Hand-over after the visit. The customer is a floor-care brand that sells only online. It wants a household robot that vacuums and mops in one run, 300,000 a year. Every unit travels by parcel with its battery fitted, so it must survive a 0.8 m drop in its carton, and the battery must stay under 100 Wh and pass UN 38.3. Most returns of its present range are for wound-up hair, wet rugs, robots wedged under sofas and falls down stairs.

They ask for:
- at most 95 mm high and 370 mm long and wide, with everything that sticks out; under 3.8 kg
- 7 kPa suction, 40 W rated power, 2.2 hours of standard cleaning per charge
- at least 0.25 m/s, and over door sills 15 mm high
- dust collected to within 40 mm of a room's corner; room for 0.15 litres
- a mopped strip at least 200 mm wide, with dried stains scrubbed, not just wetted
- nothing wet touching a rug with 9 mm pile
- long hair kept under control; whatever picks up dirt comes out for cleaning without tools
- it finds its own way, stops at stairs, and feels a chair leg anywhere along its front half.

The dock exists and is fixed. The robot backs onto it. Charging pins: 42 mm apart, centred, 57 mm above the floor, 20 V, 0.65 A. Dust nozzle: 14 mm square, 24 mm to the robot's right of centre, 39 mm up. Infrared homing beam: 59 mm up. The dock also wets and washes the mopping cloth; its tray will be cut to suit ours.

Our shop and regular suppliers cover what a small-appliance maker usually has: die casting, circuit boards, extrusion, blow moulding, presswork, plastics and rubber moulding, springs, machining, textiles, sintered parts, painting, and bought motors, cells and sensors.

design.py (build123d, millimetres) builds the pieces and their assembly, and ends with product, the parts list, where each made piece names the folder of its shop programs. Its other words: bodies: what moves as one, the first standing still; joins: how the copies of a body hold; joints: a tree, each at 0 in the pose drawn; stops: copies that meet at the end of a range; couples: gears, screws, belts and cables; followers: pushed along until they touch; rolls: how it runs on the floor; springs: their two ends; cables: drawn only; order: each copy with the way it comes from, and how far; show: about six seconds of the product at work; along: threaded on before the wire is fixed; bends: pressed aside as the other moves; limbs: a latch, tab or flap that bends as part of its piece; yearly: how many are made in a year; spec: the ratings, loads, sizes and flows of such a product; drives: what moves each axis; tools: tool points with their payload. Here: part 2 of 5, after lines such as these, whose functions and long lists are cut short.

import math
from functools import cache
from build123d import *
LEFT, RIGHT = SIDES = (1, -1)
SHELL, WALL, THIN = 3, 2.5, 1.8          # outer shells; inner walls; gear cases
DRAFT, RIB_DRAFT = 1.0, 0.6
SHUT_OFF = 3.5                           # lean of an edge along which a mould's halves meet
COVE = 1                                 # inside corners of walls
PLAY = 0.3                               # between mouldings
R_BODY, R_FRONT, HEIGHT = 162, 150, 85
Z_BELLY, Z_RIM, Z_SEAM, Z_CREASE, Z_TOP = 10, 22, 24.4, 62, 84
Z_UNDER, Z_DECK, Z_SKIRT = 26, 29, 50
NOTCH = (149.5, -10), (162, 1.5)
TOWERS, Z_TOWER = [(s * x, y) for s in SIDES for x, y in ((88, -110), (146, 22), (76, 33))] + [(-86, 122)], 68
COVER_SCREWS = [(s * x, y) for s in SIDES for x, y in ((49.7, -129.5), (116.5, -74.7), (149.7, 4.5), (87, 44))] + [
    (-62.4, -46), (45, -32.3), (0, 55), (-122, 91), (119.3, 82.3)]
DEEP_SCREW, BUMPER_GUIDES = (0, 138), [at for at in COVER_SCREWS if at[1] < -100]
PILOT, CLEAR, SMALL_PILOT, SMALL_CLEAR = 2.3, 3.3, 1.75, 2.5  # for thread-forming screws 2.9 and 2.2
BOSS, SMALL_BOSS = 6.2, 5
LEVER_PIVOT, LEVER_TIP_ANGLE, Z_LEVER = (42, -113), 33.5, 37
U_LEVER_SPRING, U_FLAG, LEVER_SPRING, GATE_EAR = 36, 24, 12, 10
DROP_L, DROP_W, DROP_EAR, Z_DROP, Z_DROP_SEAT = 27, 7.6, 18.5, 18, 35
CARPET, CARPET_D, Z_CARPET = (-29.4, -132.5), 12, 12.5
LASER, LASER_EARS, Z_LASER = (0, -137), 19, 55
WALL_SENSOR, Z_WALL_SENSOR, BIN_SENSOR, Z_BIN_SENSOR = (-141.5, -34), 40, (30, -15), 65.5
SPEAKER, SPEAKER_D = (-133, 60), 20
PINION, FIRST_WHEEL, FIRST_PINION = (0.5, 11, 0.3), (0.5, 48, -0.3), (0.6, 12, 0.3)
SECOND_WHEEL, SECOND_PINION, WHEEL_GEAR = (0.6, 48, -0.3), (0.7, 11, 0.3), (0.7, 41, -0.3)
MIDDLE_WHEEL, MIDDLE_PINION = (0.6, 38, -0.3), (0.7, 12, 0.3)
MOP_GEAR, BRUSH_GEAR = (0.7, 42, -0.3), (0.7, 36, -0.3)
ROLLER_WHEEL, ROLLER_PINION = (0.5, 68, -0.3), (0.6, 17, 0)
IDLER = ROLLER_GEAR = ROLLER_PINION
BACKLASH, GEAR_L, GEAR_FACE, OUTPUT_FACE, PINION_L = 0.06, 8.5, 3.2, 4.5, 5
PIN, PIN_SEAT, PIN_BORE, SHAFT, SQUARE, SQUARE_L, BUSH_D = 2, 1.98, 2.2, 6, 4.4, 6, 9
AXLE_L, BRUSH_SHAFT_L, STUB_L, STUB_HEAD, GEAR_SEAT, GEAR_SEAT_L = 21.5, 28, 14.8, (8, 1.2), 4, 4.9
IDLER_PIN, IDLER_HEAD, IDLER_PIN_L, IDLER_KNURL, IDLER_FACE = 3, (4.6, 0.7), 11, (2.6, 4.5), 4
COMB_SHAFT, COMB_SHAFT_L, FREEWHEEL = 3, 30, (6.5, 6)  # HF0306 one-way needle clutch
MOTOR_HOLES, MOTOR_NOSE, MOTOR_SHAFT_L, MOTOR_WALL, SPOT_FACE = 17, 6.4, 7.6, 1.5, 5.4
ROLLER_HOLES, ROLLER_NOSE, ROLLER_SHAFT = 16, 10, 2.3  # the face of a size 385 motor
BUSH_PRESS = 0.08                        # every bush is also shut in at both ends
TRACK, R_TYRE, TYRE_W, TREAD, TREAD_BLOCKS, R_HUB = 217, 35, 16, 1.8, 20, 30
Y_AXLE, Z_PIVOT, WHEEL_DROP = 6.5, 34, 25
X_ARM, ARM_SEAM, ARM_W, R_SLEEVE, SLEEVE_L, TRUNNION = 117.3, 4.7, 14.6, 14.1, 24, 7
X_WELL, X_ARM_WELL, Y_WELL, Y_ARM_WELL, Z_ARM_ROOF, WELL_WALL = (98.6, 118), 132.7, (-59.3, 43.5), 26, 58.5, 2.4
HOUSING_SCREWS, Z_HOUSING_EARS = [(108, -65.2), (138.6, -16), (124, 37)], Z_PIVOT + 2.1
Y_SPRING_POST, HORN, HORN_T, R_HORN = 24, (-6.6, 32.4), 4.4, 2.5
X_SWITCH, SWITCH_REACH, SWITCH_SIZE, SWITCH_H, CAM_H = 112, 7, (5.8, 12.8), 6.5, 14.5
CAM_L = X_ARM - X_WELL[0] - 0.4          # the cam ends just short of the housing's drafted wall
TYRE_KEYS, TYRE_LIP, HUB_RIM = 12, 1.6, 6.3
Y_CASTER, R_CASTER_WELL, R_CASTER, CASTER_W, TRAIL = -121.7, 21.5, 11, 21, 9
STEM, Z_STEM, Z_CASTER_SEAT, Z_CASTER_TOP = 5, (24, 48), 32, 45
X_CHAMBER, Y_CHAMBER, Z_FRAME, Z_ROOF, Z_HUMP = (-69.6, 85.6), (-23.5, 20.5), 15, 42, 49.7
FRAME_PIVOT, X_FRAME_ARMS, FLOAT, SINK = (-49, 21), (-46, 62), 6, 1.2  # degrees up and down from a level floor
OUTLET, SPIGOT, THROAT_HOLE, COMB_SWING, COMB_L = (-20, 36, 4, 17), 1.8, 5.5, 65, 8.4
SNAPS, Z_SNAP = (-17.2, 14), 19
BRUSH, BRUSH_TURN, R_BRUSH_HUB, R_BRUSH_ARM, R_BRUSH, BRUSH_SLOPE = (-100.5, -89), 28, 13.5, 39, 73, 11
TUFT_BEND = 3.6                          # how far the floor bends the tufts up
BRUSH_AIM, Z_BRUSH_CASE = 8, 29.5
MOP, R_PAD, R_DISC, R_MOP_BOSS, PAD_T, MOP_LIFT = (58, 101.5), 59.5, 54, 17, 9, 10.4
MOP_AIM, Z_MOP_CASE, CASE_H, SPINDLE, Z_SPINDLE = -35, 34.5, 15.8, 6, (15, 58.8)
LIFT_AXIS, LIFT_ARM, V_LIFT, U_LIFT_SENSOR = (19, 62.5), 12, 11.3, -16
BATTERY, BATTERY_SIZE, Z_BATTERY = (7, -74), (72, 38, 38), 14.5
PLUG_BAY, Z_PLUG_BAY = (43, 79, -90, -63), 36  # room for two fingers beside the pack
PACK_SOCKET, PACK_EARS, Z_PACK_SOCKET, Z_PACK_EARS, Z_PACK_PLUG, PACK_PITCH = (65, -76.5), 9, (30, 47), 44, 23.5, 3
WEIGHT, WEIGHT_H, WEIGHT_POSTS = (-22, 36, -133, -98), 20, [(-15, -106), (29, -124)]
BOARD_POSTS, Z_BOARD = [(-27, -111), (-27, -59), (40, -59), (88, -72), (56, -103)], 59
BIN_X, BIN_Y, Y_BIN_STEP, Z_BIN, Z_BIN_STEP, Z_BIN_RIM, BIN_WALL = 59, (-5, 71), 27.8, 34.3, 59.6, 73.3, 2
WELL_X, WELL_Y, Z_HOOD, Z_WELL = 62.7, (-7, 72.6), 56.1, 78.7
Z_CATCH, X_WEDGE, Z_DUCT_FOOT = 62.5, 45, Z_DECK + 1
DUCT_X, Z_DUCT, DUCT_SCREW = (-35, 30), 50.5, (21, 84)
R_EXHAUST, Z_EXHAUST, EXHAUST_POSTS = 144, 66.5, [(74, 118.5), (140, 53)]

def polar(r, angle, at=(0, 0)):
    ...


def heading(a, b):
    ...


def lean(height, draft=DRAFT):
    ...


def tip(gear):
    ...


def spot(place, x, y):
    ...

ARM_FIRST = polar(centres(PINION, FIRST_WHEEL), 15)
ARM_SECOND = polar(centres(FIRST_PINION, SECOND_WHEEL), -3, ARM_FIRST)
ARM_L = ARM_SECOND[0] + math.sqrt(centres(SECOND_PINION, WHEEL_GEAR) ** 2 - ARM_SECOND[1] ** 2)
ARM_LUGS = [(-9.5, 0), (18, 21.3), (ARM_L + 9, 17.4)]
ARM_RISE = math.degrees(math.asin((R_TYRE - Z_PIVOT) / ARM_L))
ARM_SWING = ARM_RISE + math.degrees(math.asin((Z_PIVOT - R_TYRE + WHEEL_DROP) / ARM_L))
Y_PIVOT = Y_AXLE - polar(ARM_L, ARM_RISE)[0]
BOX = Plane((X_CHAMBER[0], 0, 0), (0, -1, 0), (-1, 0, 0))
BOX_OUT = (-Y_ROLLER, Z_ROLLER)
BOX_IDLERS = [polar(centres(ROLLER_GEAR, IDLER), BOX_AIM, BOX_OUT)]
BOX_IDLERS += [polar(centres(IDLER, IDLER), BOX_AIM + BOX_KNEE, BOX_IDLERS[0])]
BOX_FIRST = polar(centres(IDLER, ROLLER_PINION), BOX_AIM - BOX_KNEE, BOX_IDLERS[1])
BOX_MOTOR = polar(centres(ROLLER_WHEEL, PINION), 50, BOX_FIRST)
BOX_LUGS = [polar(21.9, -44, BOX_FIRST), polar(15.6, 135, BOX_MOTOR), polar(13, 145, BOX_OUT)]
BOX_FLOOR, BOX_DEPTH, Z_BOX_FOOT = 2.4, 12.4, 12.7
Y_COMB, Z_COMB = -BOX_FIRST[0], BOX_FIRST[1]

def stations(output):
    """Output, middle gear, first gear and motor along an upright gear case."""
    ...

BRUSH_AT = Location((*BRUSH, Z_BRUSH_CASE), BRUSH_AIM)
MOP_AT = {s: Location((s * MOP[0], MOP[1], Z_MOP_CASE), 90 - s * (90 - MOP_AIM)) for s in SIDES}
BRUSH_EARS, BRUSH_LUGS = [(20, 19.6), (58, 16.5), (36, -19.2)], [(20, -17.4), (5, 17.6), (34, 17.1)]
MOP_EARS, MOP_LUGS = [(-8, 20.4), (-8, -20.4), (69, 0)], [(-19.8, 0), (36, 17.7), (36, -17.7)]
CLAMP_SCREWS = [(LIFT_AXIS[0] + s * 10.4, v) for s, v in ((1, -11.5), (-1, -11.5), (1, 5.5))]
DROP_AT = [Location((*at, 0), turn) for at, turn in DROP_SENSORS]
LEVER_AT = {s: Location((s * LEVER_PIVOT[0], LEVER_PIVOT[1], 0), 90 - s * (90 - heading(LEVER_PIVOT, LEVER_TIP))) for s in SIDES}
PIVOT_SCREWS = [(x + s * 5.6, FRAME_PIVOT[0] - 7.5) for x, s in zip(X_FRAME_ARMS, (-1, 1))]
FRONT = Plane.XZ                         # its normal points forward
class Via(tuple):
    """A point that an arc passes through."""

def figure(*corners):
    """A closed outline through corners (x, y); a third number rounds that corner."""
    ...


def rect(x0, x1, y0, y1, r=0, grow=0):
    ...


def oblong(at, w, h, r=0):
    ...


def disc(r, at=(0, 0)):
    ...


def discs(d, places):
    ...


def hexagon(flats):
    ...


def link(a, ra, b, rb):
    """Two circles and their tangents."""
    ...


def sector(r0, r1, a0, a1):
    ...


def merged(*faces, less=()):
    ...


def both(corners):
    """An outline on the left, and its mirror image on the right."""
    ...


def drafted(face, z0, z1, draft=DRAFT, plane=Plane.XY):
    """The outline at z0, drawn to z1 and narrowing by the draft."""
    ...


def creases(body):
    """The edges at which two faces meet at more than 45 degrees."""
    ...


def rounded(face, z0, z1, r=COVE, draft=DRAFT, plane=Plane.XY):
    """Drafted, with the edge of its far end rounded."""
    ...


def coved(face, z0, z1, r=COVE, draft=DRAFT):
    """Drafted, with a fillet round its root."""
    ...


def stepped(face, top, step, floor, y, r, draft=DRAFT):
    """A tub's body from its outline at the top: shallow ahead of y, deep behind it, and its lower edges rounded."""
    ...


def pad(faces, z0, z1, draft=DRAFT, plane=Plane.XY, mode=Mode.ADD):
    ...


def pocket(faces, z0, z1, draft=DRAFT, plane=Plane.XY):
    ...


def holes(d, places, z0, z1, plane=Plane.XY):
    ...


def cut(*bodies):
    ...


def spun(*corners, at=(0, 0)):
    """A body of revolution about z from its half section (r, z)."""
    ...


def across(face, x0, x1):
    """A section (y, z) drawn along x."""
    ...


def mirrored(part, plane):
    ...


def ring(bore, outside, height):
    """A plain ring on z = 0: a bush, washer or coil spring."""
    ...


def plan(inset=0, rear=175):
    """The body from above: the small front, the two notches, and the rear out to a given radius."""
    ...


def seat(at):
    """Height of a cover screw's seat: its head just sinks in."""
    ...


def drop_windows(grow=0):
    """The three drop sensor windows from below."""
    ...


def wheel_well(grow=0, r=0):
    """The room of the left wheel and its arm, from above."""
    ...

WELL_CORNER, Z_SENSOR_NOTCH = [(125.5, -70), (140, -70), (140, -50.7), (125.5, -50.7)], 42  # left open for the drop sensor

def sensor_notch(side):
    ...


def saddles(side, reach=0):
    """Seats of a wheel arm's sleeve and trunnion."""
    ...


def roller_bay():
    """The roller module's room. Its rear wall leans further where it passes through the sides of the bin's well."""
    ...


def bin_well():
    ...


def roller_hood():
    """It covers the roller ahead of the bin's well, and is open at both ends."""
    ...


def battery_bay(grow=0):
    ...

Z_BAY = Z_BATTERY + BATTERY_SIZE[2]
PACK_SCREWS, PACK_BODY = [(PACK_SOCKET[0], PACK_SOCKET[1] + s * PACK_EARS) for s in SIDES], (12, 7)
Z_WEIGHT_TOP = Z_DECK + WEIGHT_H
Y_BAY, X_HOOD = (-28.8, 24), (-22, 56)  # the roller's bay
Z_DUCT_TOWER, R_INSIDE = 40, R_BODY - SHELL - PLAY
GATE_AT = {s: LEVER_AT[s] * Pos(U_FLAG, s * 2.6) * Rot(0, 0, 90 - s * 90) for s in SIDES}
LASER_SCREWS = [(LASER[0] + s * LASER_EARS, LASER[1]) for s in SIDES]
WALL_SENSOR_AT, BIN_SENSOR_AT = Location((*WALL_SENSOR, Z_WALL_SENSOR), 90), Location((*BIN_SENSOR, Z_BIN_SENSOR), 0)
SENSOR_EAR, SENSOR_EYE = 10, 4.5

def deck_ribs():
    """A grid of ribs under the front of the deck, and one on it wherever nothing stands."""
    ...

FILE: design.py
def make_chassis():
    mops = [(s * MOP[0], MOP[1]) for s in SIDES]
    small = [(spot(at, DROP_EAR, 0), Z_DROP_SEAT) for at in DROP_AT] + [(at, Z_LASER) for at in LASER_SCREWS]
    small += [(spot(WALL_SENSOR_AT, SENSOR_EAR, 0), Z_WALL_SENSOR)]
    small += [(at, Z_BOARD) for at in BOARD_POSTS if not battery_bay().is_inside(at)]
    posts = [(at, Z_EXHAUST) for at in EXHAUST_POSTS] + [(at, Z_WEIGHT_TOP - 0.1) for at in WEIGHT_POSTS]
    posts += [(spot(at, *ear), Z_MOP_CASE) for at in MOP_AT.values() for ear in MOP_EARS]
    posts += [((s * x, y), Z_PIVOT) for s in SIDES for x, y in HOUSING_SCREWS]
    on_bay = [at for at in BOARD_POSTS if battery_bay().is_inside(at)]
    levers, gates = [spot(at, 0, 0) for at in LEVER_AT.values()], [spot(at, 0, GATE_EAR) for at in GATE_AT.values()]
    brush = [spot(BRUSH_AT, *ear) for ear in BRUSH_EARS]
    bin_sensor = spot(BIN_SENSOR_AT, SENSOR_EAR, 0)
    ducts = [DEEP_SCREW, DUCT_SCREW]
    wedge = Y_BIN_STEP - 0.63 + lean(Z_BIN_RIM - Z_DECK)  # two ribs wedge the bin back on its port gasket
    deck = merged(plan(SHELL + PLAY, R_INSIDE), (disc(R_FRONT) & rect(-160, 160, -160, NOTCH[0][1] + 0.7)).face(),
                  *drop_windows(2.2), *[at * link((10, 0), 5, (DROP_EAR, 0), 3.6) for at in DROP_AT])
    rim = spun((157.1, Z_RIM), (159.8, Z_RIM), (R_BODY, 23.2), (R_BODY, Z_SEAM - 0.2), (157.05, Z_SEAM - 0.2)) & drafted(plan(), 20, 30, 0)
    skirt = spun((157.05, Z_SEAM - 0.2), (R_INSIDE, Z_SEAM - 0.2), (R_INSIDE, Z_UNDER), (157, Z_UNDER)) & drafted(plan(SHELL + PLAY), 20, 30, 0)
    wall = lambda face, z0, z1: coved(face, z0, z1, WALL / 2, RIB_DRAFT)
    ups = [wall(bin_well(), Z_DECK, Z_WELL), roller_hood(), wall(battery_bay(2.6), Z_DECK, Z_BAY + WALL), wall(battery_bay(2.6), Z_UNDER, Z_BATTERY)]
    ups += [wall(rect(*PLUG_BAY, 5.6, 2.6), z0, z1) for z0, z1 in ((Z_DECK, Z_PLUG_BAY + WALL), (Z_UNDER, Z_BATTERY))]
    ups += [drafted(disc(SMALL_BOSS / 2, at), Z_PACK_EARS, Z_PLUG_BAY + 1, -RIB_DRAFT) for at in PACK_SCREWS]
    ups += [drafted(f, Z_DECK, Z_PIVOT) for f in both(wheel_well(WELL_WALL))]
    ups += [wall(disc(5.6, at), Z_DECK, Z_TOWER) for at in TOWERS] + [drafted(disc(5.3, at), Z_DECK, Z_DUCT_TOWER) for at in ducts]
    ups += [drafted(disc(BOSS / 2, at), top, Z_DECK, -RIB_DRAFT) for at, top in posts] + [drafted(disc(SMALL_BOSS / 2, at), top, Z_DECK, -RIB_DRAFT) for at, top in small]
    ups += [drafted(disc(SMALL_BOSS / 2 + 0.1, at), Z_BAY, Z_BOARD) for at in on_bay] + [drafted(disc(2.6, bin_sensor), Z_HOOD + 1, Z_BIN_SENSOR)]
    ups += [drafted(disc(2.85, at), Z_DECK, Z_LEVER + WALL + 0.2, RIB_DRAFT) for at in levers]
    ups += [drafted(disc(BOSS / 2, at), Z_DECK, Z_BRUSH_CASE, 0) for at in brush]
    caps = [drafted(disc(BOSS / 2, at), Z_DECK, seat(at) + 9.8) for at in COVER_SCREWS if seat(at) + 9.8 > Z_DECK + 0.3]  # one stands in the bin's well, just under the bin
    ups += [drafted(disc(7.2, (0, Y_CASTER)), Z_DECK, Z_CASTER_SEAT + WALL), drafted(disc(5, (0, Y_CASTER)), Z_CASTER_SEAT, Z_CASTER_TOP)]
    ups += [drafted(at * figure(*[(U_LEVER_SPRING + u, s * (1 + v)) for u, v in (
        (-4.8, 5), (-3, 5), (-3, LEVER_SPRING), (3, LEVER_SPRING), (3, 5), (4.8, 5), (4.8, LEVER_SPRING + 2), (-4.8, LEVER_SPRING + 2))]),
        Z_DECK, Z_LEVER - 0.5) for s, at in LEVER_AT.items()]
    ups += [drafted(merged(disc(SPEAKER_D / 2 + 1.6, SPEAKER), less=[disc(SPEAKER_D / 2 + 0.1, SPEAKER)]), Z_DECK, Z_DECK + 2.5, 0)]
    ups += [drafted(sector(153, R_INSIDE - 1.9, a - 0.4, a + 0.4), Z_DECK, 40) for a in (64.5, 115.5)]
    downs = [drafted(disc(BOSS / 2, at), seat(at) + 1.7, Z_UNDER, -RIB_DRAFT) for at in COVER_SCREWS]
    downs += [drafted(disc(BOSS / 2, at), Z_UNDER, 21.5) for at in brush] + [drafted(disc(SMALL_BOSS / 2, at), Z_UNDER, 22.5) for at in gates]
    downs += [drafted(disc(CARPET_D / 2 + 1.8, CARPET), Z_UNDER, 19.5)] + [drafted(disc(BOSS / 2, at), Z_UNDER, FRAME_PIVOT[1] - 1.6) for at in PIVOT_SCREWS]
    downs += [drafted(rect(x + s * 2.3, x + s * 5.8, FRAME_PIVOT[0] - 6, FRAME_PIVOT[0] + 5), Z_UNDER, FRAME_PIVOT[1] - 1.6) for x, s in zip(X_FRAME_ARMS, (-1, 1))]
    with BuildPart() as chassis:
        pad(deck, Z_UNDER, Z_DECK, 0)
        add([*rim.solids(), *skirt.solids(), *ups, *downs, *deck_ribs()])
        cut(rounded(battery_bay(), Z_BATTERY, Z_BAY, WALL / 2, RIB_DRAFT), rounded(rect(*PLUG_BAY, 3), Z_BATTERY, Z_PLUG_BAY, WALL / 2, RIB_DRAFT), roller_bay(),
            stepped(rect(-WELL_X - 0.3, WELL_X + 0.3, *WELL_Y, 5.2, 0.2), Z_WELL, Z_HOOD + WALL, Z_DECK, Y_BAY[1] + 2.1, WALL / 2, RIB_DRAFT),
            *[drafted(f, Z_UNDER, Z_PIVOT, -DRAFT) for f in both(wheel_well())])
        pocket(both([(75.5, Y_WELL[0]), (X_WELL[0] - WELL_WALL, Y_WELL[0]), (X_WELL[0] - WELL_WALL, -27), (75.5, -27)]), Z_UNDER, Z_DECK, 0)
        hangers = [across(figure((Y_WELL[0] - 2, Z_UNDER), (Y_WELL[0] + 5, 17.5), (-34, 17.5), (-27, Z_UNDER)), s * 90, s * 105)
                   & drafted(rect(s * (X_WELL[0] - WELL_WALL), s * X_WELL[0], -70, -20), Z_UNDER, 15) for s in SIDES]
        end = BATTERY[0] + BATTERY_SIZE[0] / 2 + 0.4
        add(hangers + [drafted(rect(end, end + 8.5, BATTERY[1] + s * 10, BATTERY[1] + s * 12.4), Z_BAY + 0.5, Z_BATTERY + 8, RIB_DRAFT) for s in SIDES])
        cut(*saddles(LEFT), *saddles(RIGHT), *[drafted(f, Z_DECK, Z_PIVOT, -DRAFT) for f in both(WELL_CORNER)],
            drafted(rect(DUCT_X[0] - PLAY, DUCT_X[1] + PLAY, 70, 77.5), Z_DECK, Z_WELL, -RIB_DRAFT),
            drafted(oblong((BIN_SENSOR[0], WELL_Y[0] - 1.5), 11, 6), Z_BIN_SENSOR, Z_WELL, -DRAFT),
            drafted(rect(*OUTLET, 3 + THROAT_HOLE, THROAT_HOLE), Z_HOOD, Z_HOOD + WALL, 0))
        pad([rect(s * X_WEDGE - 1.2, s * X_WEDGE + 1.2, Y_BAY[1] + 1, wedge) for s in SIDES], Z_DECK, Z_HOOD - 1)
        add(caps)
        pocket(drop_windows(0.15) + both([(124, -61), (130, -61), (135, -51), (124, -51)]) + discs(2 * R_MOP_BOSS + 2, mops) + [disc(7, BRUSH), disc(2.5, CARPET)], Z_UNDER - 0.01, Z_DECK, 0)
        bores = [drafted(disc(3.75, at), Z_UNDER, Z_TOWER - 2, RIB_DRAFT) for at in TOWERS] + [drafted(disc(3.5, at), Z_UNDER, Z_DUCT_TOWER - 2) for at in ducts]
        bores += [drafted(disc(1.9, at), Z_UNDER, top - 9.5, RIB_DRAFT) for at, top in posts if top > 45]
        bores += [drafted(disc(1.3, at), Z_UNDER, top - 8, RIB_DRAFT) for at, top in small if top > 45]
        bores += [drafted(disc(4.9, (0, Y_CASTER)), Z_UNDER, Z_CASTER_SEAT), drafted(disc(STEM / 2 + 0.22, (0, Y_CASTER)), Z_CASTER_SEAT, Z_CASTER_TOP, RIB_DRAFT),
                  drafted(disc(CARPET_D / 2 + 0.02, CARPET), Z_UNDER, 19, -RIB_DRAFT), drafted(oblong(PACK_SOCKET, *[v + PLAY for v in PACK_BODY]), Z_PLUG_BAY, Z_PLUG_BAY + WALL, -DRAFT)]
        bores += [across(figure((-1.65, -2), (1.65, -2), (1.6, 0), Via((0, 1.6)), (-1.6, 0)).moved(Pos(*FRAME_PIVOT)), x - 8, x + 8) for x in X_FRAME_ARMS]
        pins = [(at, CLEAR, Z_TOWER - 2, Z_TOWER) for at in TOWERS] + [(at, CLEAR, Z_DUCT_TOWER - 2, Z_DUCT_TOWER) for at in ducts]
        pins += [(at, PILOT, max(top - 8, Z_UNDER + 1.2), top) for at, top in posts + [(at, Z_LEVER + WALL + 0.2) for at in levers]]
        pins += [(at, SMALL_PILOT, top - (7.6 if top == Z_DROP_SEAT else 6.5), top) for at, top in small + [(bin_sensor, Z_BIN_SENSOR)] + [(at, Z_PACK_EARS) for at in PACK_SCREWS]]
        pins += [(at, SMALL_PILOT, Z_BAY + 1, Z_BOARD) for at in on_bay] + [(at, PILOT, 21, Z_BRUSH_CASE) for at in brush] + [(at, SMALL_PILOT, 22, Z_DECK) for at in gates]
        pins += [(at, PILOT, seat(at), seat(at) + 8.7) for at in COVER_SCREWS] + [(at, PILOT, 19, Z_UNDER + 0.5) for at in PIVOT_SCREWS]
        cut(*bores, *[drafted(disc(d / 2, at), z0, z1, 0) for at, d, z0, z1 in pins])
    return chassis.part


WEIGHT_HOLES = [(at, 7) for at in WEIGHT_POSTS] + [((0, Y_CASTER), 16)]


def make_counterweight():
    """Flat bar 35 x 20, on two posts and round the caster's boss."""
    with BuildPart() as weight:
        extrude(rect(*WEIGHT), WEIGHT_H)
        for at, d in WEIGHT_HOLES:
            holes(d, [at], 0, WEIGHT_H)
    return weight.part


# ---------------------------------------------------------------- gears and shafts
def teeth(gear):
    """An involute gear's outline, with a tooth on +x."""
    module, count, shift = gear
    pitch, pressure = module * count / 2, math.radians(20)
    base, root = pitch * math.cos(pressure), pitch - module * (1.25 - shift)
    involute = lambda r: math.tan(math.acos(base / r)) - math.acos(base / r)
    half = lambda r: math.degrees((module * (math.pi / 2 + 2 * shift * math.tan(pressure)) - BACKLASH) / (2 * pitch) + involute(pitch) - involute(max(r, base)))
    low, high = (root if base < root + 0.08 else base), tip(gear)
    middle, corners = (low + high) / 2, []
    for turn in (360 * k / count for k in range(count)):
        at = lambda r, s: polar(r, turn + s * half(r))
        foot = lambda s: [at(root, s)] if root < low else []
        corners += [*foot(-1), at(low, -1), Via(at(middle, -1)), at(high, -1), at(high, 1), Via(at(middle, 1)), at(low, 1), *foot(1)]
    return figure(*corners)


def phases(*meshes):
    """The turn of each gear of a train, from the output on; a mesh is (place, gear, next place, next gear)."""
    turns = [0]
    for a, wheel, b, pinion in meshes:
        way = heading(a, b)
        turns.append(way + 180 + (180 - (turns[-1] - way) * wheel[1]) / pinion[1])
    return turns


def compound_gear(wheel, pinion, bore=PIN_BORE):
    with BuildPart() as gear:
        extrude(teeth(wheel), GEAR_FACE)
        extrude(Pos(0, 0, GEAR_FACE) * teeth(pinion), GEAR_L - GEAR_FACE)
        pocket(merged(disc(tip(wheel) - 3), less=[disc(tip(pinion) - 0.6)]), 0, 1.2, 0)
        holes(bore, [(0, 0)], 0, GEAR_L)
    return gear.part


def plain_gear(wheel, bore):
    with BuildPart() as gear:
        extrude(teeth(wheel), OUTPUT_FACE)
        if tip(wheel) > bore / 2 + 7:
            web = merged(disc(tip(wheel) - 3.4), less=[disc(bore / 2 + 2.2)])
            pocket(web, 0, 1.1, 0)
            pocket(web, OUTPUT_FACE, OUTPUT_FACE - 1.1, 0)
        holes(bore, [(0, 0)], 0, OUTPUT_FACE)
    return gear.part


def spur(gear, face, bore):
    with BuildPart() as wheel:
        extrude(teeth(gear), face)
        holes(bore, [(0, 0)], 0, face)
    return wheel.part


def make_pinion():
    return spur(PINION, PINION_L, PIN)


def make_roller_pinion():
    return spur(PINION, PINION_L, ROLLER_SHAFT)


def make_first_gear():
    return compound_gear(FIRST_WHEEL, FIRST_PINION)


def make_second_gear():
    return compound_gear(SECOND_WHEEL, SECOND_PINION)


def make_middle_gear():
    return compound_gear(MIDDLE_WHEEL, MIDDLE_PINION)


CLUTCH_HUB, CLUTCH_BORE, CLUTCH_GEAR_L = 8.6, COMB_SHAFT + 0.15, GEAR_L + FREEWHEEL[1] + 0.2


def make_clutch_gear():
    """The roller's first gear. It runs free on the comb's shaft; the one-way clutch in its hub takes the shaft along in reverse only."""
    with BuildPart() as gear:
        add(compound_gear(ROLLER_WHEEL, ROLLER_PINION, CLUTCH_BORE))
        pad(disc(CLUTCH_HUB / 2), GEAR_L, CLUTCH_GEAR_L)
        pocket(disc((FREEWHEEL[0] - BUSH_PRESS) / 2), CLUTCH_GEAR_L - FREEWHEEL[1], CLUTCH_GEAR_L, -0.55)
        pocket(disc(CLUTCH_BORE / 2), 0, CLUTCH_GEAR_L, -RIB_DRAFT)
    return gear.part


def make_wheel_gear():
    return plain_gear(WHEEL_GEAR, SHAFT - 0.08)


def make_brush_gear():
    return plain_gear(BRUSH_GEAR, SHAFT - 0.08)


def make_roller_gear():
    return spur(ROLLER_GEAR, OUTPUT_FACE, GEAR_SEAT - 0.02)


def make_idler():
    """Sintered and soaked in oil, it is its own bearing."""
    return spur(IDLER, IDLER_FACE, IDLER_PIN + 0.06)


def idler_pin_section(stock=0):
    (head, high), r, end = IDLER_HEAD, IDLER_PIN / 2 + stock, IDLER_HEAD[1] + IDLER_PIN_L
    seat, step = IDLER_KNURL[0] / 2, end - IDLER_KNURL[1]
    return [(0, 0), (head / 2, 0), (head / 2, high), (r, high), (r, step), (seat, step), (seat, end - 0.4), (seat - 0.3, end), (0, end)]


def make_idler_pin():
    """Hardened and ground. Its thin end is knurled, and pressed into the cover up to the step; its head keeps the idler off the clutch gear."""
    with BuildPart() as pin:
        add(spun(*idler_pin_section()))
    return pin.part


SHAFT_TAP = 6


def shaft_section(*end):
    """From the square end on z = 0 to the corners (r, z) of the other end."""
    return [(0, 0), (SHAFT / 2 - 0.4, 0), (SHAFT / 2, 0.4), *end, (0, end[-1][1])]


AXLE_SECTION, BRUSH_SHAFT_SECTION = (shaft_section((SHAFT / 2, long - 0.4), (SHAFT / 2 - 0.4, long)) for long in (AXLE_L, BRUSH_SHAFT_L))
ROLLER_AXLE_SECTION = shaft_section((SHAFT / 2, AXLE_L - GEAR_SEAT_L), (GEAR_SEAT / 2, AXLE_L - GEAR_SEAT_L), (GEAR_SEAT / 2, AXLE_L - 0.4), (GEAR_SEAT / 2 - 0.4, AXLE_L))
STUB_SECTION = shaft_section((SHAFT / 2, STUB_L - STUB_HEAD[1]), (STUB_HEAD[0] / 2, STUB_L - STUB_HEAD[1]), (STUB_HEAD[0] / 2, STUB_L))
PLUG_SOCKET = SQUARE + 0.2
STUB_SQUARE = PLUG_SOCKET + 0.08


def square_shaft(section, square=SQUARE, tapped=False):
    with BuildPart() as shaft:
        add(spun(*section))
        pocket(merged(disc(SHAFT), less=[oblong((0, 0), square, square)]), 0, SQUARE_L, 0)
        if tapped:
            cut(spun((0, 0), (1.25, 0), (1.25, SHAFT_TAP), (1.025, SHAFT_TAP), (1.025, SHAFT_TAP + 1), (0, SHAFT_TAP + 1.6)))
    return shaft.part


def make_axle():
    return square_shaft(AXLE_SECTION, tapped=True)


def make_brush_shaft():
    return square_shaft(BRUSH_SHAFT_SECTION)


def make_roller_axle():
    return square_shaft(ROLLER_AXLE_SECTION)


def make_roller_stub():
    """Its square is pressed into the roller's plug, and its head keeps the bearing cap on."""
    return square_shaft(STUB_SECTION, STUB_SQUARE)


def bush_seat(d, at, z_floor, z_mouth, grip):
    """A straight press fit under a drafted lead-in."""
    bore, z_lead = disc((d - BUSH_PRESS) / 2, at), z_floor + math.copysign(grip, z_mouth - z_floor)
    cut(drafted(bore, z_floor, z_lead, 0), drafted(bore, z_lead, z_mouth, -RIB_DRAFT))


def motor_holes(at, way, apart=MOTOR_HOLES):
    return [polar(apart / 2, way + s * 90, at) for s in SIDES]


# ---------------------------------------------------------------- wheel module
Z_ARM_GEARS, ARM_BOSS, ARM_BUSH = 2.8, -7.6, 10
ARM_PINS = [ARM_FIRST, ARM_SECOND]


def arm_outline(inset=0):
    r1, r2 = tip(FIRST_WHEEL) + 2.6 - inset, tip(SECOND_WHEEL) + 2.6 - inset
    return merged(rect(-6.5, 14, -13.4, 13.4, 4.9 - inset, -inset), link(ARM_FIRST, r1, ARM_SECOND, r2), link(ARM_SECOND, r2, (ARM_L, 0), r2))


def arm_lugs():
    return [link(at, 2.6, polar(2.5, heading(at, (min(max(at[0], 0), ARM_L), 0)), at), 3.2) for at in ARM_LUGS]


@cache
def make_left_arm():
    """The cam on the motor's sleeve presses the drop switch only near the end of the drop; its end is the arm's inboard thrust face."""
    cam = Rot(0, 0, ARM_SWING - ARM_RISE) * figure((3, 13.5), (0, CAM_H), (-SWITCH_REACH - 1.2, CAM_H), (-11.5, 7.5), (0, 7.5))
    with BuildPart() as arm:
        pad(merged(arm_outline(), *arm_lugs()), 0, ARM_SEAM)
        pocket(arm_outline(THIN), ARM_SEAM, THIN)
        pad(merged(disc(R_SLEEVE), less=[arm_outline(THIN)]), 0, THIN, 0)
        pad(disc(R_SLEEVE), 0, -SLEEVE_L, RIB_DRAFT)
        pad(cam, 0, -CAM_L, RIB_DRAFT)
        cut(rounded(disc(12.3 + lean(SLEEVE_L, RIB_DRAFT)), -SLEEVE_L, 0, THIN / 2, RIB_DRAFT))
        add(coved(disc(BUSH_D / 2 + 2.2, (ARM_L, 0)), 0, ARM_BOSS, THIN / 2))
        pad(discs(5, ARM_PINS), THIN, Z_ARM_GEARS - 0.2, 0)
        pad(disc(BUSH_D / 2 + 1.5, (ARM_L, 0)), THIN, ARM_BOSS + ARM_BUSH, 0)
        bush_seat(BUSH_D, (ARM_L, 0), ARM_BOSS + ARM_BUSH, ARM_BOSS, 4.5)
        holes(PIN_SEAT, ARM_PINS, 0.9, ARM_SEAM)
        holes(MOTOR_NOSE + 0.1, [(0, 0)], 0, THIN)
        holes(2.8, motor_holes((0, 0), 0), 0, THIN)
        holes(SPOT_FACE, motor_holes((0, 0), 0), MOTOR_WALL, THIN)
        pocket(discs(SMALL_PILOT + 0.05, ARM_LUGS), ARM_SEAM, 0, RIB_DRAFT)
    return arm.part


def horn():
    return link((-1, 11), 4.5, HORN, R_HORN)


@cache
def make_left_arm_cover():
    tail = lambda drop, r=0: drafted(figure((-20, ARM_W - drop), (ARM_L - 3, ARM_W - drop, r), (ARM_L + 20, ARM_W - 4 - drop), (ARM_L + 20, 20), (-20, 20)), -30, 30, 0, FRONT)
    room = drafted(arm_outline(THIN), ARM_SEAM, ARM_W) - tail(THIN, 10)
    with BuildPart() as cover:
        pad(arm_outline(), ARM_SEAM, ARM_W)
        cut(tail(0), drafted(figure((-4, ARM_W), (-4, 20), (-8, 20), (-8, ARM_W - 1.4)), -30, 30, 0, FRONT))
        pad(arm_lugs(), ARM_SEAM, ARM_SEAM + 2, 0)
        pad(merged(horn(), less=[disc(0.8, (HORN[0] - R_HORN, HORN[1]))]), ARM_SEAM, ARM_SEAM + HORN_T)
        cut(room.fillet(THIN / 2, [e for e in creases(room) if min(v.Z for v in e.vertices()) > ARM_SEAM + 1]))
        pad(discs(5, ARM_PINS), ARM_W - THIN, Z_ARM_GEARS + GEAR_L + 0.2, 0)
        pad(disc(2.2, (ARM_L, 0)), ARM_W - THIN, Z_ARM_GEARS + OUTPUT_FACE + 0.2)
        pad(disc(TRUNNION / 2), ARM_W, ARM_W + 4.4, RIB_DRAFT)
        pocket(disc(1.7), ARM_W - THIN, ARM_W + 2.6)
        holes(PIN + 0.05, ARM_PINS, ARM_SEAM, ARM_W - 1.4)
        holes(SMALL_CLEAR, ARM_LUGS, ARM_SEAM, ARM_SEAM + 2)
    return cover.part


def make_right_arm():
    return mirrored(make_left_arm(), Plane.XZ)


def make_right_arm_cover():
    return mirrored(make_left_arm_cover(), Plane.XZ)


def arm_reach(outline, swing, strip):
    """The box of what a strip (y, z) cuts from an outline on the swung arm."""
    return (Location((Y_PIVOT, Z_PIVOT), ARM_RISE - swing) * outline & strip).bounding_box()


X_WHEEL_SPRING = X_ARM + ARM_SEAM + HORN_T / 2
HORN_TIP = spot(Location((Y_PIVOT, Z_PIVOT), ARM_RISE), *HORN)
DROP_SWITCH, Z_SWITCH = (X_SWITCH, Y_PIVOT - SWITCH_REACH + 2), Z_PIVOT + CAM_H + 0.8


@cache
def make_left_wheel_housing():
    top, ledge, (wide, long) = Z_ARM_ROOF + WELL_WALL, Z_SWITCH + SWITCH_H, SWITCH_SIZE
    arch = lambda grow, x=90: across(disc(R_TYRE + 2.5 + grow, (Y_AXLE, R_TYRE)), x, 125)
    hood = lambda grow: (arch(grow) & drafted(rect(*X_WELL, -40, 50, 0, grow), Z_PIVOT + 10, 80)).solid()
    tyre_room, cheek = hood(-0.3), X_WELL[1] + WELL_WALL - 0.3 - lean(top - Z_PIVOT - 10)
    horn_stop = arm_reach(horn(), ARM_SWING, rect(-80, 0, Z_ARM_ROOF, top)).max.X
    rest = arm_reach(arm_outline(), 0, rect(2, 4, 0, 80)).max.Y
    with BuildPart() as housing:
        pad(figure(*wheel_well(WELL_WALL, WELL_WALL / 2)), Z_PIVOT, top)
        add(hood(WELL_WALL - 0.3))
        add(coved(rect(X_WELL[0], cheek, -40, Y_ARM_WELL), top, 80, WELL_WALL / 2) & arch(WELL_WALL - 0.3, TRACK / 2))
        pad([link(at, 3.8, polar(4, heading(at, (116, max(min(at[1], 37), -50))), at), 4.6) for at in HOUSING_SCREWS], Z_PIVOT, Z_HOUSING_EARS, 0)
        pad(merged(oblong((X_WHEEL_SPRING, Y_SPRING_POST + 1.2), 4.6, 2.4), oblong((X_WHEEL_SPRING, Y_SPRING_POST + 2.2), 2, 3.4)), top, HORN_TIP[1] + 4.5, RIB_DRAFT)
        cut(rounded(figure(*wheel_well(0, 1.8)), Z_PIVOT, Z_ARM_ROOF, WELL_WALL / 2),
            tyre_room.fillet(WELL_WALL / 2, tyre_room.edges().filter_by(GeomType.LINE, reverse=True)))
        pad(rect(X_ARM + 2, X_ARM_WELL - 4, 2, 4), rest, Z_ARM_ROOF + 0.5, -RIB_DRAFT)
        pocket(rect(X_WHEEL_SPRING - 3.2, X_WHEEL_SPRING + 3.2, Y_WELL[0] + 2.5, horn_stop), Z_ARM_ROOF - 0.5, top, 0)
        pad(oblong(DROP_SWITCH, wide + 3.2, long + 3.2), Z_ARM_ROOF + 0.5, ledge - 3)
        pocket(oblong(DROP_SWITCH, wide - 0.08, long - 0.08), ledge - 3, ledge, 0)
        pocket(oblong(DROP_SWITCH, wide, long), top, ledge + 1.5)
        pocket(oblong(DROP_SWITCH, 2.6, long - 0.6), ledge, ledge + 1.5, 0)
        cut(*saddles(LEFT), sensor_notch(LEFT))
        pocket(sector(R_FRONT - SHELL - 0.8, R_FRONT + 5, -30, -18), Z_SENSOR_NOTCH, top, -DRAFT)
        holes(CLEAR, HOUSING_SCREWS, Z_PIVOT, Z_PIVOT + WALL)
    return housing.part


def make_right_wheel_housing():
    return mirrored(make_left_wheel_housing(), Plane.YZ)


HUB_WEB = -7


def tyre_keys():
    """Grooves in the hub's rim, which the tyre fills: TPU doesn't bond to acetal."""
    return [drafted(disc(1.2, polar(R_HUB + 0.3, 360 * (k + 0.5) / TYRE_KEYS)), HUB_WEB - 1, 5) for k in range(TYRE_KEYS)]


@cache
def make_hub():
    """About z, which points outboard; z = 0 is the middle of the tread."""
    end = X_ARM + ARM_BOSS - TRACK / 2 - 0.6
    with BuildPart() as hub:
        add(spun((0, HUB_WEB), (R_HUB - 1, HUB_WEB), (R_HUB - 0.3, HUB_WEB + 0.7), (R_HUB, HUB_RIM), (R_HUB - 2.4, HUB_RIM), (R_HUB - 2.7, HUB_WEB + 2.4, 1),
                 (5.2, HUB_WEB + 2.4), (5, end), (0, end)))
        pad([Rot(0, 0, 60 * k) * rect(4, R_HUB - 1.5, -0.8, 0.8) for k in range(6)], HUB_WEB + 2.4, end - 0.5)
        pocket(oblong((0, 0), SQUARE + 0.06, SQUARE + 0.06), end, end - SQUARE_L, 0)
        holes(2.8, [(0, 0)], HUB_WEB, end)
        cut(*tyre_keys())
    return hub.part


def make_tyre():
    """It is moulded round both edges of the hub's rim."""
    step = 360 / TREAD_BLOCKS
    corners = []
    for a in (k * step for k in range(TREAD_BLOCKS)):
        corners += [polar(R_TYRE - TREAD, a - step * 0.29), polar(R_TYRE, a - step * 0.25), Via(polar(R_TYRE, a)),
                    polar(R_TYRE, a + step * 0.25), polar(R_TYRE - TREAD, a + step * 0.29)]
    with BuildPart() as tyre:
        pad(figure(*corners), 0, TYRE_W / 2, RIB_DRAFT)
        pad(Rot(0, 0, step / 2) * figure(*corners), 0, -TYRE_W / 2, RIB_DRAFT)
        lip = R_HUB - TYRE_LIP
        cut(spun((0, -9), (lip + 0.1, -9), (lip, HUB_WEB), (R_HUB - 1, HUB_WEB), (R_HUB - 0.3, HUB_WEB + 0.7), (R_HUB, HUB_RIM), (lip, HUB_RIM), (lip + 0.1, 9), (0, 9)) - tyre_keys())
    return tyre.part


ENCODER_D, MOTOR_TABS, ENCODER_SOCKET = 24, [(0, s * 9) for s in SIDES], (-7.6, 0)


def make_encoder_board():
    with BuildPart() as board:
        extrude(disc(ENCODER_D / 2), 1.2)
        holes(4, [(0, 0)], 0, 1.2)
        holes(1.7, MOTOR_TABS, 0, 1.2)
    return board.part


# ---------------------------------------------------------------- caster
Z_FORK = 24.8


def make_caster_fork():
    """The roller trails toward -x."""
    r, half = R_CASTER_WELL - 1, CASTER_W / 2 + 0.6
    bowl = lambda inset: spun((0, 12 + inset), (4, 12 + inset), Via((14.5 - inset * 0.5, 14.8 + inset * 0.85)), (r - 0.2 - inset, 20.5 + inset * 0.4),
                              (r - inset, Z_FORK), (0, Z_FORK))
    tunnel = lambda grow: figure((-24, -half - grow), (0.2 + grow / 2, -half - grow, 2 + grow), (3 + grow, -4.5 - grow / 4, 2 + grow), (3 + grow, 4.5 + grow / 4, 2 + grow),
                                 (0.2 + grow / 2, half + grow, 2 + grow), (-24, half + grow))
    side = drafted(figure((-25, Z_FORK), (-25, 21), (-13, 8, 2), (-4, 8, 2), (8, 11), (8, Z_FORK)), -20, 20, 0, FRONT)
    with BuildPart() as fork:
        add(bowl(0))
        add((drafted(tunnel(3.2), Z_FORK, 7) & side).solid() & drafted(disc(r - 0.05), Z_FORK, 7))
        cut(bowl(2) - drafted(tunnel(2.4), 7, Z_FORK + 1))
        pad(disc(4.6), Z_FORK, Z_CASTER_SEAT)
        pocket(tunnel(0), 7, Z_FORK - 2.2, RIB_DRAFT)
        cut(drafted(merged(disc(1.5, (-TRAIL, R_CASTER)), figure((-TRAIL - 1.9, 7), (-TRAIL + 1.9, 7), (-TRAIL + 1.3, 10.25), (-TRAIL - 1.3, 10.25))), -13.1, 13.1, 0, FRONT))
        holes(STEM - 0.08, [(0, 0)], Z_STEM[0], Z_CASTER_SEAT)
    return fork.part


def make_caster_roller():
    half = CASTER_W / 2
    with BuildPart() as roller:
        add(spun((1.7, -half), (3.6, -half), (3.8, -1.2), (R_CASTER - 3.9, -1.2), (R_CASTER - 3.7, -half + 0.4), (R_CASTER - 2.3, -half + 0.4), Via((R_CASTER, 0)),
                 (R_CASTER - 2.3, half - 0.4), (R_CASTER - 3.7, half - 0.4), (R_CASTER - 3.9, 1.2), (3.8, 1.2), (3.6, half), (1.7, half), (1.6, 0)))
    return roller.part


STEM_GROOVE = (4, Z_CASTER_TOP + 0.1 - Z_STEM[0], 0.8)  # for a DIN 6799 clip of 4


def make_caster_stem():
    r, long, (groove, at, wide) = STEM / 2, Z_STEM[1] - Z_STEM[0], STEM_GROOVE
    with BuildPart() as stem:
        add(spun((0, 0), (r - 0.4, 0), (r, 0.4), (r, at), (groove / 2, at), (groove / 2, at + wide), (r, at + wide), (r, long - 0.5), (r - 0.5, long), (0, long)))
    return stem.part


# ---------------------------------------------------------------- upright gear cases
Z_OUTPUT, Z_MIDDLE, Z_FIRST = 2.4, 10.9, 14.6
Z_CASE_PINS, Z_BUSH_TOP = (0.9, 2.6), Z_OUTPUT - 0.2


def case_outline(output, inset=0):
    return link((0, 0), tip(output) + 2.6 - inset, stations(output)[3], tip(FIRST_WHEEL) + 2.6 - inset)


def tabs(output, places, r):
    return [link(at, r, polar(r + 1, heading(at, (min(max(at[0], 0), stations(output)[3][0]), 0)), at), r + 0.6) for at in places]

def gear_case(output, ears, lugs, bush, reach):
    """The tub, from its underside on z = 0; bush is (outside, length), shut in between the gear and the lip of a boss that reaches down."""
    _, middle, first, _ = stations(output)
    with BuildPart() as case:
        pad(merged(case_outline(output), *tabs(output, lugs, 2.6)), 0, CASE_H, RIB_DRAFT)
        pad(tabs(output, ears, 3.6), 0, 2, 0)
        cut(rounded(case_outline(output, THIN), CASE_H, THIN, THIN / 2, RIB_DRAFT))
        add(coved(disc(bush[0] / 2 + 2), 0, -reach, THIN / 2))
        pad([disc(bush[0] / 2 + 1.5), disc(2.5, middle)], THIN, Z_BUSH_TOP, 0)
        pad(disc(2.5, first), THIN, Z_FIRST - GEAR_L - 0.2)
        bush_seat(bush[0], (0, 0), Z_BUSH_TOP - bush[1], Z_BUSH_TOP, 5)
        pocket(disc(bush[0] / 2 - 1), Z_BUSH_TOP - bush[1], -reach)
        cut(*[drafted(disc(PIN_SEAT / 2, at), z, CASE_H, 0) for at, z in zip((middle, first), Z_CASE_PINS)])
        holes(CLEAR, ears, 0, 2)
        holes(SMALL_PILOT, lugs, CASE_H - 6, CASE_H)
        pocket(discs(2.2, lugs), 0, CASE_H - 7.5, RIB_DRAFT)
    return case.part


def case_cover(output, lugs):
    """The plate that carries the motor; it adds to the piece in hand."""
    _, middle, first, motor = stations(output)
    pad(merged(case_outline(output), *tabs(output, lugs, 2.6)), CASE_H, CASE_H + THIN, 0)
    pad(disc(2.3, middle), CASE_H, Z_MIDDLE + 0.2)
    pad(disc(2.5, first), CASE_H, Z_FIRST + 0.2, 0)
    cut(*[drafted(disc(PIN / 2 + 0.03, at), Z_MIDDLE, z + 14.1, 0) for at, z in zip((middle, first), Z_CASE_PINS)])
    holes(MOTOR_NOSE + 0.1, [motor], CASE_H, CASE_H + THIN)
    holes(2.8, motor_holes(motor, 0), CASE_H, CASE_H + THIN)
    holes(SPOT_FACE, motor_holes(motor, 0), CASE_H, CASE_H + THIN - MOTOR_WALL)
    holes(SMALL_CLEAR, lugs, CASE_H, CASE_H + THIN)


BRUSH_BOSS, MOP_BOSS, MOP_BUSH = 12, 7.5, (15, 19, 8)


def make_brush_case():
    return gear_case(BRUSH_GEAR, BRUSH_EARS, BRUSH_LUGS, (BUSH_D, ARM_BUSH), BRUSH_BOSS)


def make_brush_case_cover():
    with BuildPart() as cover:
        case_cover(BRUSH_GEAR, BRUSH_LUGS)
        pad(disc(2.2), CASE_H, Z_OUTPUT + OUTPUT_FACE + 0.3)
    return cover.part


def make_mop_case():
    return gear_case(MOP_GEAR, MOP_EARS, MOP_LUGS, MOP_BUSH[1:], MOP_BOSS)


Z_LIFT = LIFT_AXIS[1] - Z_MOP_CASE       # in the case's own heights
LIFT_MOTOR, V_LIFT_FACE, Z_CLAMP = (12, 10, 24), 9, 24.6
MOP_NECK, LIFT_SENSOR_POST = 10.6, (U_LIFT_SENSOR, -SENSOR_EAR)
Z_LIFT_SENSOR = Z_SPINDLE[1] + 1 + MOP_LIFT - SENSOR_EYE - Z_MOP_CASE  # it sees the collar's rim only when the pad is up


def make_mop_case_cover():
    top, (wide, high, long), u = CASE_H + THIN, LIFT_MOTOR, LIFT_AXIS[0]
    with BuildPart() as cover:
        case_cover(MOP_GEAR, MOP_LUGS)
        pad([rect(u - 5, u + 5, v - 1, v + 1) for v in (-10, 5)], top, Z_LIFT - high / 2)
        pad([rect(u - 5, u + 2, v, v + s * 1.4) for s, v in ((1, V_LIFT_FACE + 0.1), (-1, V_LIFT_FACE - long - 0.1))]
            + [rect(u - wide / 2 - 0.1, u - wide / 2 - 1.7, 2, 8)], top, Z_LIFT - 2.8)
        pad(discs(SMALL_BOSS, CLAMP_SCREWS), top, Z_CLAMP)
        pad(tabs(MOP_GEAR, [LIFT_SENSOR_POST], 2.8), CASE_H, top, 0)
        pad(disc(SMALL_BOSS / 2, LIFT_SENSOR_POST), Z_LIFT_SENSOR, top, -RIB_DRAFT)
        pocket(disc(SMALL_PILOT / 2 + 0.05, LIFT_SENSOR_POST), Z_LIFT_SENSOR, top + 1, RIB_DRAFT)
        holes(SMALL_PILOT, CLAMP_SCREWS, CASE_H + 1, Z_CLAMP)
        holes(MOP_NECK + PLAY, [(0, 0)], CASE_H, top)
    return cover.part


def clamp_channel():
    (wide, high, _), u = LIFT_MOTOR, LIFT_AXIS[0]
    return drafted(rect(u - wide / 2 - 0.05, u + wide / 2 + 0.05, -50, 50), Z_LIFT + high / 2, Z_CLAMP, -SHUT_OFF)


def make_lift_clamp():
    """A cap over the whole motor; its third screw stands beside the gearbox, where the lever pushes up."""
    (wide, high, _), u, (rear, other, nose) = LIFT_MOTOR, LIFT_AXIS[0], CLAMP_SCREWS
    side, v0, v1, roof = wide / 2 + 2.1, rear[1] - 3, nose[1] + 3, Z_LIFT + high / 2
    cap = figure((u - side, v0), (u + side, v0), (u + side, v1), (u - wide / 2 + 0.5, v1), (u - wide / 2 + 0.5, v0 + 8), (u - side, v0 + 8))
    with BuildPart() as clamp:
        pad(merged(link(rear, 3, other, 3), link(nose, 3, (u, nose[1]), 3), rect(u, rear[0] + 2, rear[1], nose[1])), Z_CLAMP, Z_CLAMP + 2, 0)
        pad(cap, Z_CLAMP, roof + 2.2)
        cut(clamp_channel())
        holes(SMALL_CLEAR, CLAMP_SCREWS, Z_CLAMP, Z_CLAMP + 2)
    return clamp.part


# The lever's tip lands on the case cover with the pad MOP_SINK below the floor, so the spring always presses; its tail lands at full lift.
R_LIFT_TIP, R_LIFT_TAIL, LIFT_TAIL, LIFT_ROOM, LIFT_SHAFT_L = 3, 2, 10.5, Z_LIFT - CASE_H - THIN, 9
LIFT_SWING = math.degrees(math.asin(MOP_LIFT / 2 / LIFT_ARM))
LIFT_RANGE = [LIFT_SWING - math.degrees(math.asin((LIFT_ROOM - R_LIFT_TIP) / LIFT_ARM)), 2 * LIFT_SWING]
MOP_SINK = LIFT_ROOM - R_LIFT_TIP - MOP_LIFT / 2


def flat_shaft(grow=0):
    """The lift motor's 3 mm shaft with its flat."""
    return merged(disc(1.5 + grow), less=[rect(-2, 2, 1 + grow, 2)])


def make_lift_lever():
    tail = polar(LIFT_TAIL, 180 - LIFT_SWING + math.degrees(math.asin((LIFT_ROOM - R_LIFT_TAIL) / LIFT_TAIL)))
    with BuildPart() as lever:
        extrude(merged(link((0, 0), 3.4, (LIFT_ARM, 0), R_LIFT_TIP), link((0, 0), 3.3, tail, R_LIFT_TAIL)), 3)
        pad(disc(3.2), 3, 6)
        pocket(flat_shaft(-0.015), 0, 6, 0)
        holes(2.97, [(LIFT_ARM, 0)], 0, 3)
    return lever.part


Z_MOP_SPRING = (22, Z_MOP_CASE + 4.9)


def make_mop_gear():
    ceiling, bell = Z_MOP_SPRING[1] - Z_MOP_CASE, MOP_BUSH[0] / 2 - 0.1
    with BuildPart() as gear:
        extrude(Pos(0, 0, Z_OUTPUT) * teeth(MOP_GEAR), OUTPUT_FACE)
        pocket(merged(disc(tip(MOP_GEAR) - 3.4), less=[disc(7.6)]), Z_OUTPUT + OUTPUT_FACE, Z_OUTPUT + OUTPUT_FACE - 2, 0)
        pad(disc(bell), Z_OUTPUT, -MOP_BOSS, RIB_DRAFT)
        pad(disc(6.5), Z_OUTPUT + OUTPUT_FACE, CASE_H - 0.1)
        pad(disc(MOP_NECK / 2), CASE_H - 0.1, CASE_H + THIN, 0)
        pocket(disc(5.8), -MOP_BOSS, ceiling, RIB_DRAFT)
        pocket(hexagon(SPINDLE + 0.2), CASE_H + THIN, ceiling, -RIB_DRAFT)
    return gear.part


Z_CROSS_PIN = 18.5


def cross_hole(d, z):
    return drafted(disc(d / 2, (0, z)), -30, 7, 0, FRONT)


def make_mop_spindle():
    long = Z_SPINDLE[1] - Z_SPINDLE[0]
    with BuildPart() as spindle:
        extrude(hexagon(SPINDLE), long)
        cut(spun((0, long), (1.5, long), (1.5, long - 6), (1.25, long - 6), (1.25, long - 8), (0, long - 8.75)), cross_hole(PIN, Z_CROSS_PIN - Z_SPINDLE[0]))
    return spindle.part


MOP_SHANK, Z_SHANK = 8, 13


def make_mop_socket():
    with BuildPart() as socket:
        add(spun((0, 5), (6.5, 5), (6.3, 15.5), (5.4, 16), (5.3, Z_MOP_SPRING[0]), (0, Z_MOP_SPRING[0])))
        pocket(hexagon(MOP_SHANK + 0.25), 5, Z_SHANK, RIB_DRAFT)
        pocket(hexagon(SPINDLE + 0.06), Z_SHANK, Z_MOP_SPRING[0], 0)
        cut(cross_hole(PIN_SEAT, Z_CROSS_PIN))
    return socket.part


def make_lift_collar():
    with BuildPart() as collar:
        Cylinder(11, 2, align=(Align.CENTER, Align.CENTER, Align.MIN))
        Hole(CLEAR / 2)
    return collar.part


def make_mop_disc():
    r = R_MOP_BOSS
    with BuildPart() as plate:
        add(spun((0, 1.5), (r - 0.2, 1.5, 0.8), (r, PAD_T, COVE), (R_DISC, PAD_T), (R_DISC, PAD_T + 1), (R_DISC - 1, PAD_T + 2), (r, PAD_T + 2, COVE), (r - 0.3, 23),
                 (r - 2.2, 23), (r - 2.5, 4, 0.8), (0, 4)))
        pad(hexagon(MOP_SHANK), 4, Z_SHANK, RIB_DRAFT)
        holes(4.96, [(0, 0)], Z_SHANK - 8, Z_SHANK)
    return plate.part


PILE = 3


def pad_section(inset=0, top=PAD_T):
    r0, r1 = R_MOP_BOSS + 0.1 + inset, R_PAD - inset
    return (r0, top), (r0, inset, 3.5 - inset), (r1, inset), (r1, top)  # square outside, to wipe past the middle


def make_mop_pad():
    """Microfibre, drawn over its foam core."""
    with BuildPart() as cloth:
        add(spun(*pad_section()))
        cut(spun(*pad_section(PILE, PAD_T + 1)))
    return cloth.part


def make_pad_core():
    return ring(2 * (R_MOP_BOSS + PILE + 0.3), 2 * (R_PAD - PILE - 0.6), PAD_T - PILE - 1)


def make_pad_fastener():  # hook and loop
    return ring(2 * (R_MOP_BOSS + PILE + 0.3), 2 * R_DISC, 1)


# ---------------------------------------------------------------- side brush
Z_BRUSH_SHAFT, R_TUFT_ROOT, TUFT_T = 8.5, 32, 1.2
BRUSH_ARMS = [Rot(0, 0, 120 * k) * Location((R_BRUSH, 0, TUFT_T / 2 + 0.15 - TUFT_BEND), (0, BRUSH_SLOPE, 0)) * Pos(-R_BRUSH, 0, 0) for k in range(3)]


@cache
def make_tuft(bend=TUFT_BEND):
    """Nylon bristles, fanning out along x. They are straight when free, and lie as the floor bends them."""
    start = R_BRUSH_ARM + 1
    face = lambda z: [(R_TUFT_ROOT, z), (start, z), *[Via(((start + R_BRUSH) / 2, z + bend / 4))] * (bend > 0), (R_BRUSH, z + bend)]
    ends = [-3.8 + 1.6 * k for k in range(5)]
    corners = [(R_TUFT_ROOT, -1.8), (R_BRUSH_ARM + 1, -1.8)]
    for k, y in enumerate(ends):
        corners += [(R_BRUSH - abs(k - 2) * 0.3, y), (R_BRUSH - abs(k - 2) * 0.3, y + 1.2)] + [(R_BRUSH_ARM + 9, (y + 1.4) * 0.6)] * (k < 4)
    with BuildPart() as tuft:
        extrude(figure(*corners, (R_BRUSH_ARM + 1, 1.8), (R_TUFT_ROOT, 1.8)), TUFT_T + bend, both=True)
        pad(figure(*face(-TUFT_T / 2), *face(TUFT_T / 2)[::-1]), -6, 6, 0, FRONT, Mode.INTERSECT)
    return tuft.part


Z_HUB_BAND = 11.5                        # where the hub is widest


def make_side_brush():
    r, top = R_BRUSH_HUB, Z_BRUSH_SHAFT + SQUARE_L
    keel = drafted(figure((5.5, 0), (12, -2.7), (17, -2.7), (17, 2.7), (12, 2.7)), 3, 8, 0) & drafted(figure((5, 3.9), (17, 6.6), (17, 8), (5, 8)), -3, 3, 0, FRONT)
    with BuildPart() as brush:
        add(spun((0, 4), (4.2, 4), Via((10.4, 6.3)), (r, Z_HUB_BAND), (r - 0.1, top), (0, top)))
        add([at * drafted(figure((5, -1.2), (11, -2.8), (R_BRUSH_ARM, -2.8), (R_BRUSH_ARM, 2.8), (11, 2.8), (5, 1.2)), -1.45, 1.45, 0) for at in BRUSH_ARMS])
        add([Rot(0, 0, 120 * k) * keel.solid() for k in range(3)])
        pad([Rot(0, 0, 120 * k) * (disc(r) & rect(8, r, -2.8, 2.8)).face() for k in range(3)], Z_BRUSH_SHAFT - 1, top, 0)
        cut(spun((4.8, top), (4.9, 6.2), Via((9.2, 7.9)), (r - 2, 11.9), (r - 1.9, top)), *[at * make_tuft(0) for at in BRUSH_ARMS])
        pocket(oblong((0, 0), SQUARE + 0.06, SQUARE + 0.06), top, Z_BRUSH_SHAFT, 0)
        holes(6.1, [(0, 0)], 4, Z_BRUSH_SHAFT)  # the magnet bears on the ledge round the square
    return brush.part


# ---------------------------------------------------------------- roller module
def box_outline(inset=0):
    """Its foot is flat, so that it can sink toward the guard frame."""
    out, first, motor = tip(ROLLER_GEAR) + 2.1 - inset, tip(ROLLER_WHEEL) + 2.3 - inset, 13.4 - inset
    return merged(link(BOX_OUT, out, BOX_FIRST, first), link(BOX_FIRST, first, BOX_MOTOR, motor), less=[rect(-20, 20, 0, Z_BOX_FOOT)])


def box_lugs():
    return [link(at, 2.6, polar(2.5, heading(at, to), at), 3.2) for at, to in zip(BOX_LUGS, (BOX_FIRST, BOX_MOTOR, BOX_IDLERS[0]))]


Z_BOX_GEARS, Z_MOTOR_SEAT, BOX_BUSH, X_FRAME_END = 3, 0.6, 6, X_CHAMBER[1] + 2.4
Z_BOX_OUT, Z_BOX_IDLER = (Z_BOX_GEARS + GEAR_L - face for face in (OUTPUT_FACE, IDLER_FACE))
Z_IDLER_PIN, Z_CLUTCH_END = Z_BOX_IDLER - IDLER_HEAD[1] - 0.2, Z_BOX_GEARS + CLUTCH_GEAR_L
Z_COMB_SHAFT, COMB_BORE = Z_CLUTCH_END + 3.2, COMB_SHAFT + 0.15
BOX_MOTOR_HOLES = motor_holes(BOX_MOTOR, heading(BOX_MOTOR, BOX_FIRST), ROLLER_HOLES)
Z_SPIGOT = Z_ROOF + 4.2
CAP_W, COMB_STOP, COMB_SECTOR = 13, (76.5, 79), 4.8


@cache
def frame_side_holes():
    """What the left and the right side core form in the roller frame."""
    bore = lambda d, at, z0, z1: drafted(disc(d / 2, at), z0, z1, 0, BOX)
    snap = lambda x0, x1: [across(rect(y - 2.4, y + 2.4, Z_SNAP, Z_SNAP + 2.6), x0, x1) for y in SNAPS]
    left = [bore(BUSH_D - BUSH_PRESS, BOX_OUT, 0.9, 8), bore(SHAFT + 0.6, BOX_OUT, -1, 1), bore(COMB_BORE, BOX_FIRST, -1, 8), bore(ROLLER_NOSE + 0.1, BOX_MOTOR, Z_MOTOR_SEAT, 3),
            *[bore(d, at, Z_MOTOR_SEAT + z, 3) for at in BOX_MOTOR_HOLES for d, z in ((2.8, 0), (SPOT_FACE, MOTOR_WALL))],
            *[bore(SMALL_PILOT, at, BOX_DEPTH - 6, BOX_DEPTH) for at in BOX_LUGS],
            *snap(X_CHAMBER[0] - 4, X_CHAMBER[0] + 0.5), across(disc(1.49, FRAME_PIVOT), -75, X_FRAME_ARMS[0] + 2.2)]
    right = [across(disc(PIN_BORE / 2, (Y_COMB, Z_COMB)), X_CHAMBER[1] - 1, 90), *snap(X_CHAMBER[1] - 0.5, 90), across(disc(1.49, FRAME_PIVOT), X_FRAME_ARMS[1] - 2.2, 90),
             drafted(disc(14, BOX_MOTOR), Z_MOTOR_SEAT, -0.5, 0, BOX)]
    return left, right


def behind_box():
    """The gearbox's back leans, to leave the mould upward."""
    return drafted(rect(X_CHAMBER[0], -40, -100, 70), 5, 120, -RIB_DRAFT)


LEVER_ROOT = (Y_CHAMBER[0] - 2.5, 18.4)


def frame_lever():
    return link(FRAME_PIVOT, 3.6, LEVER_ROOT, 4)
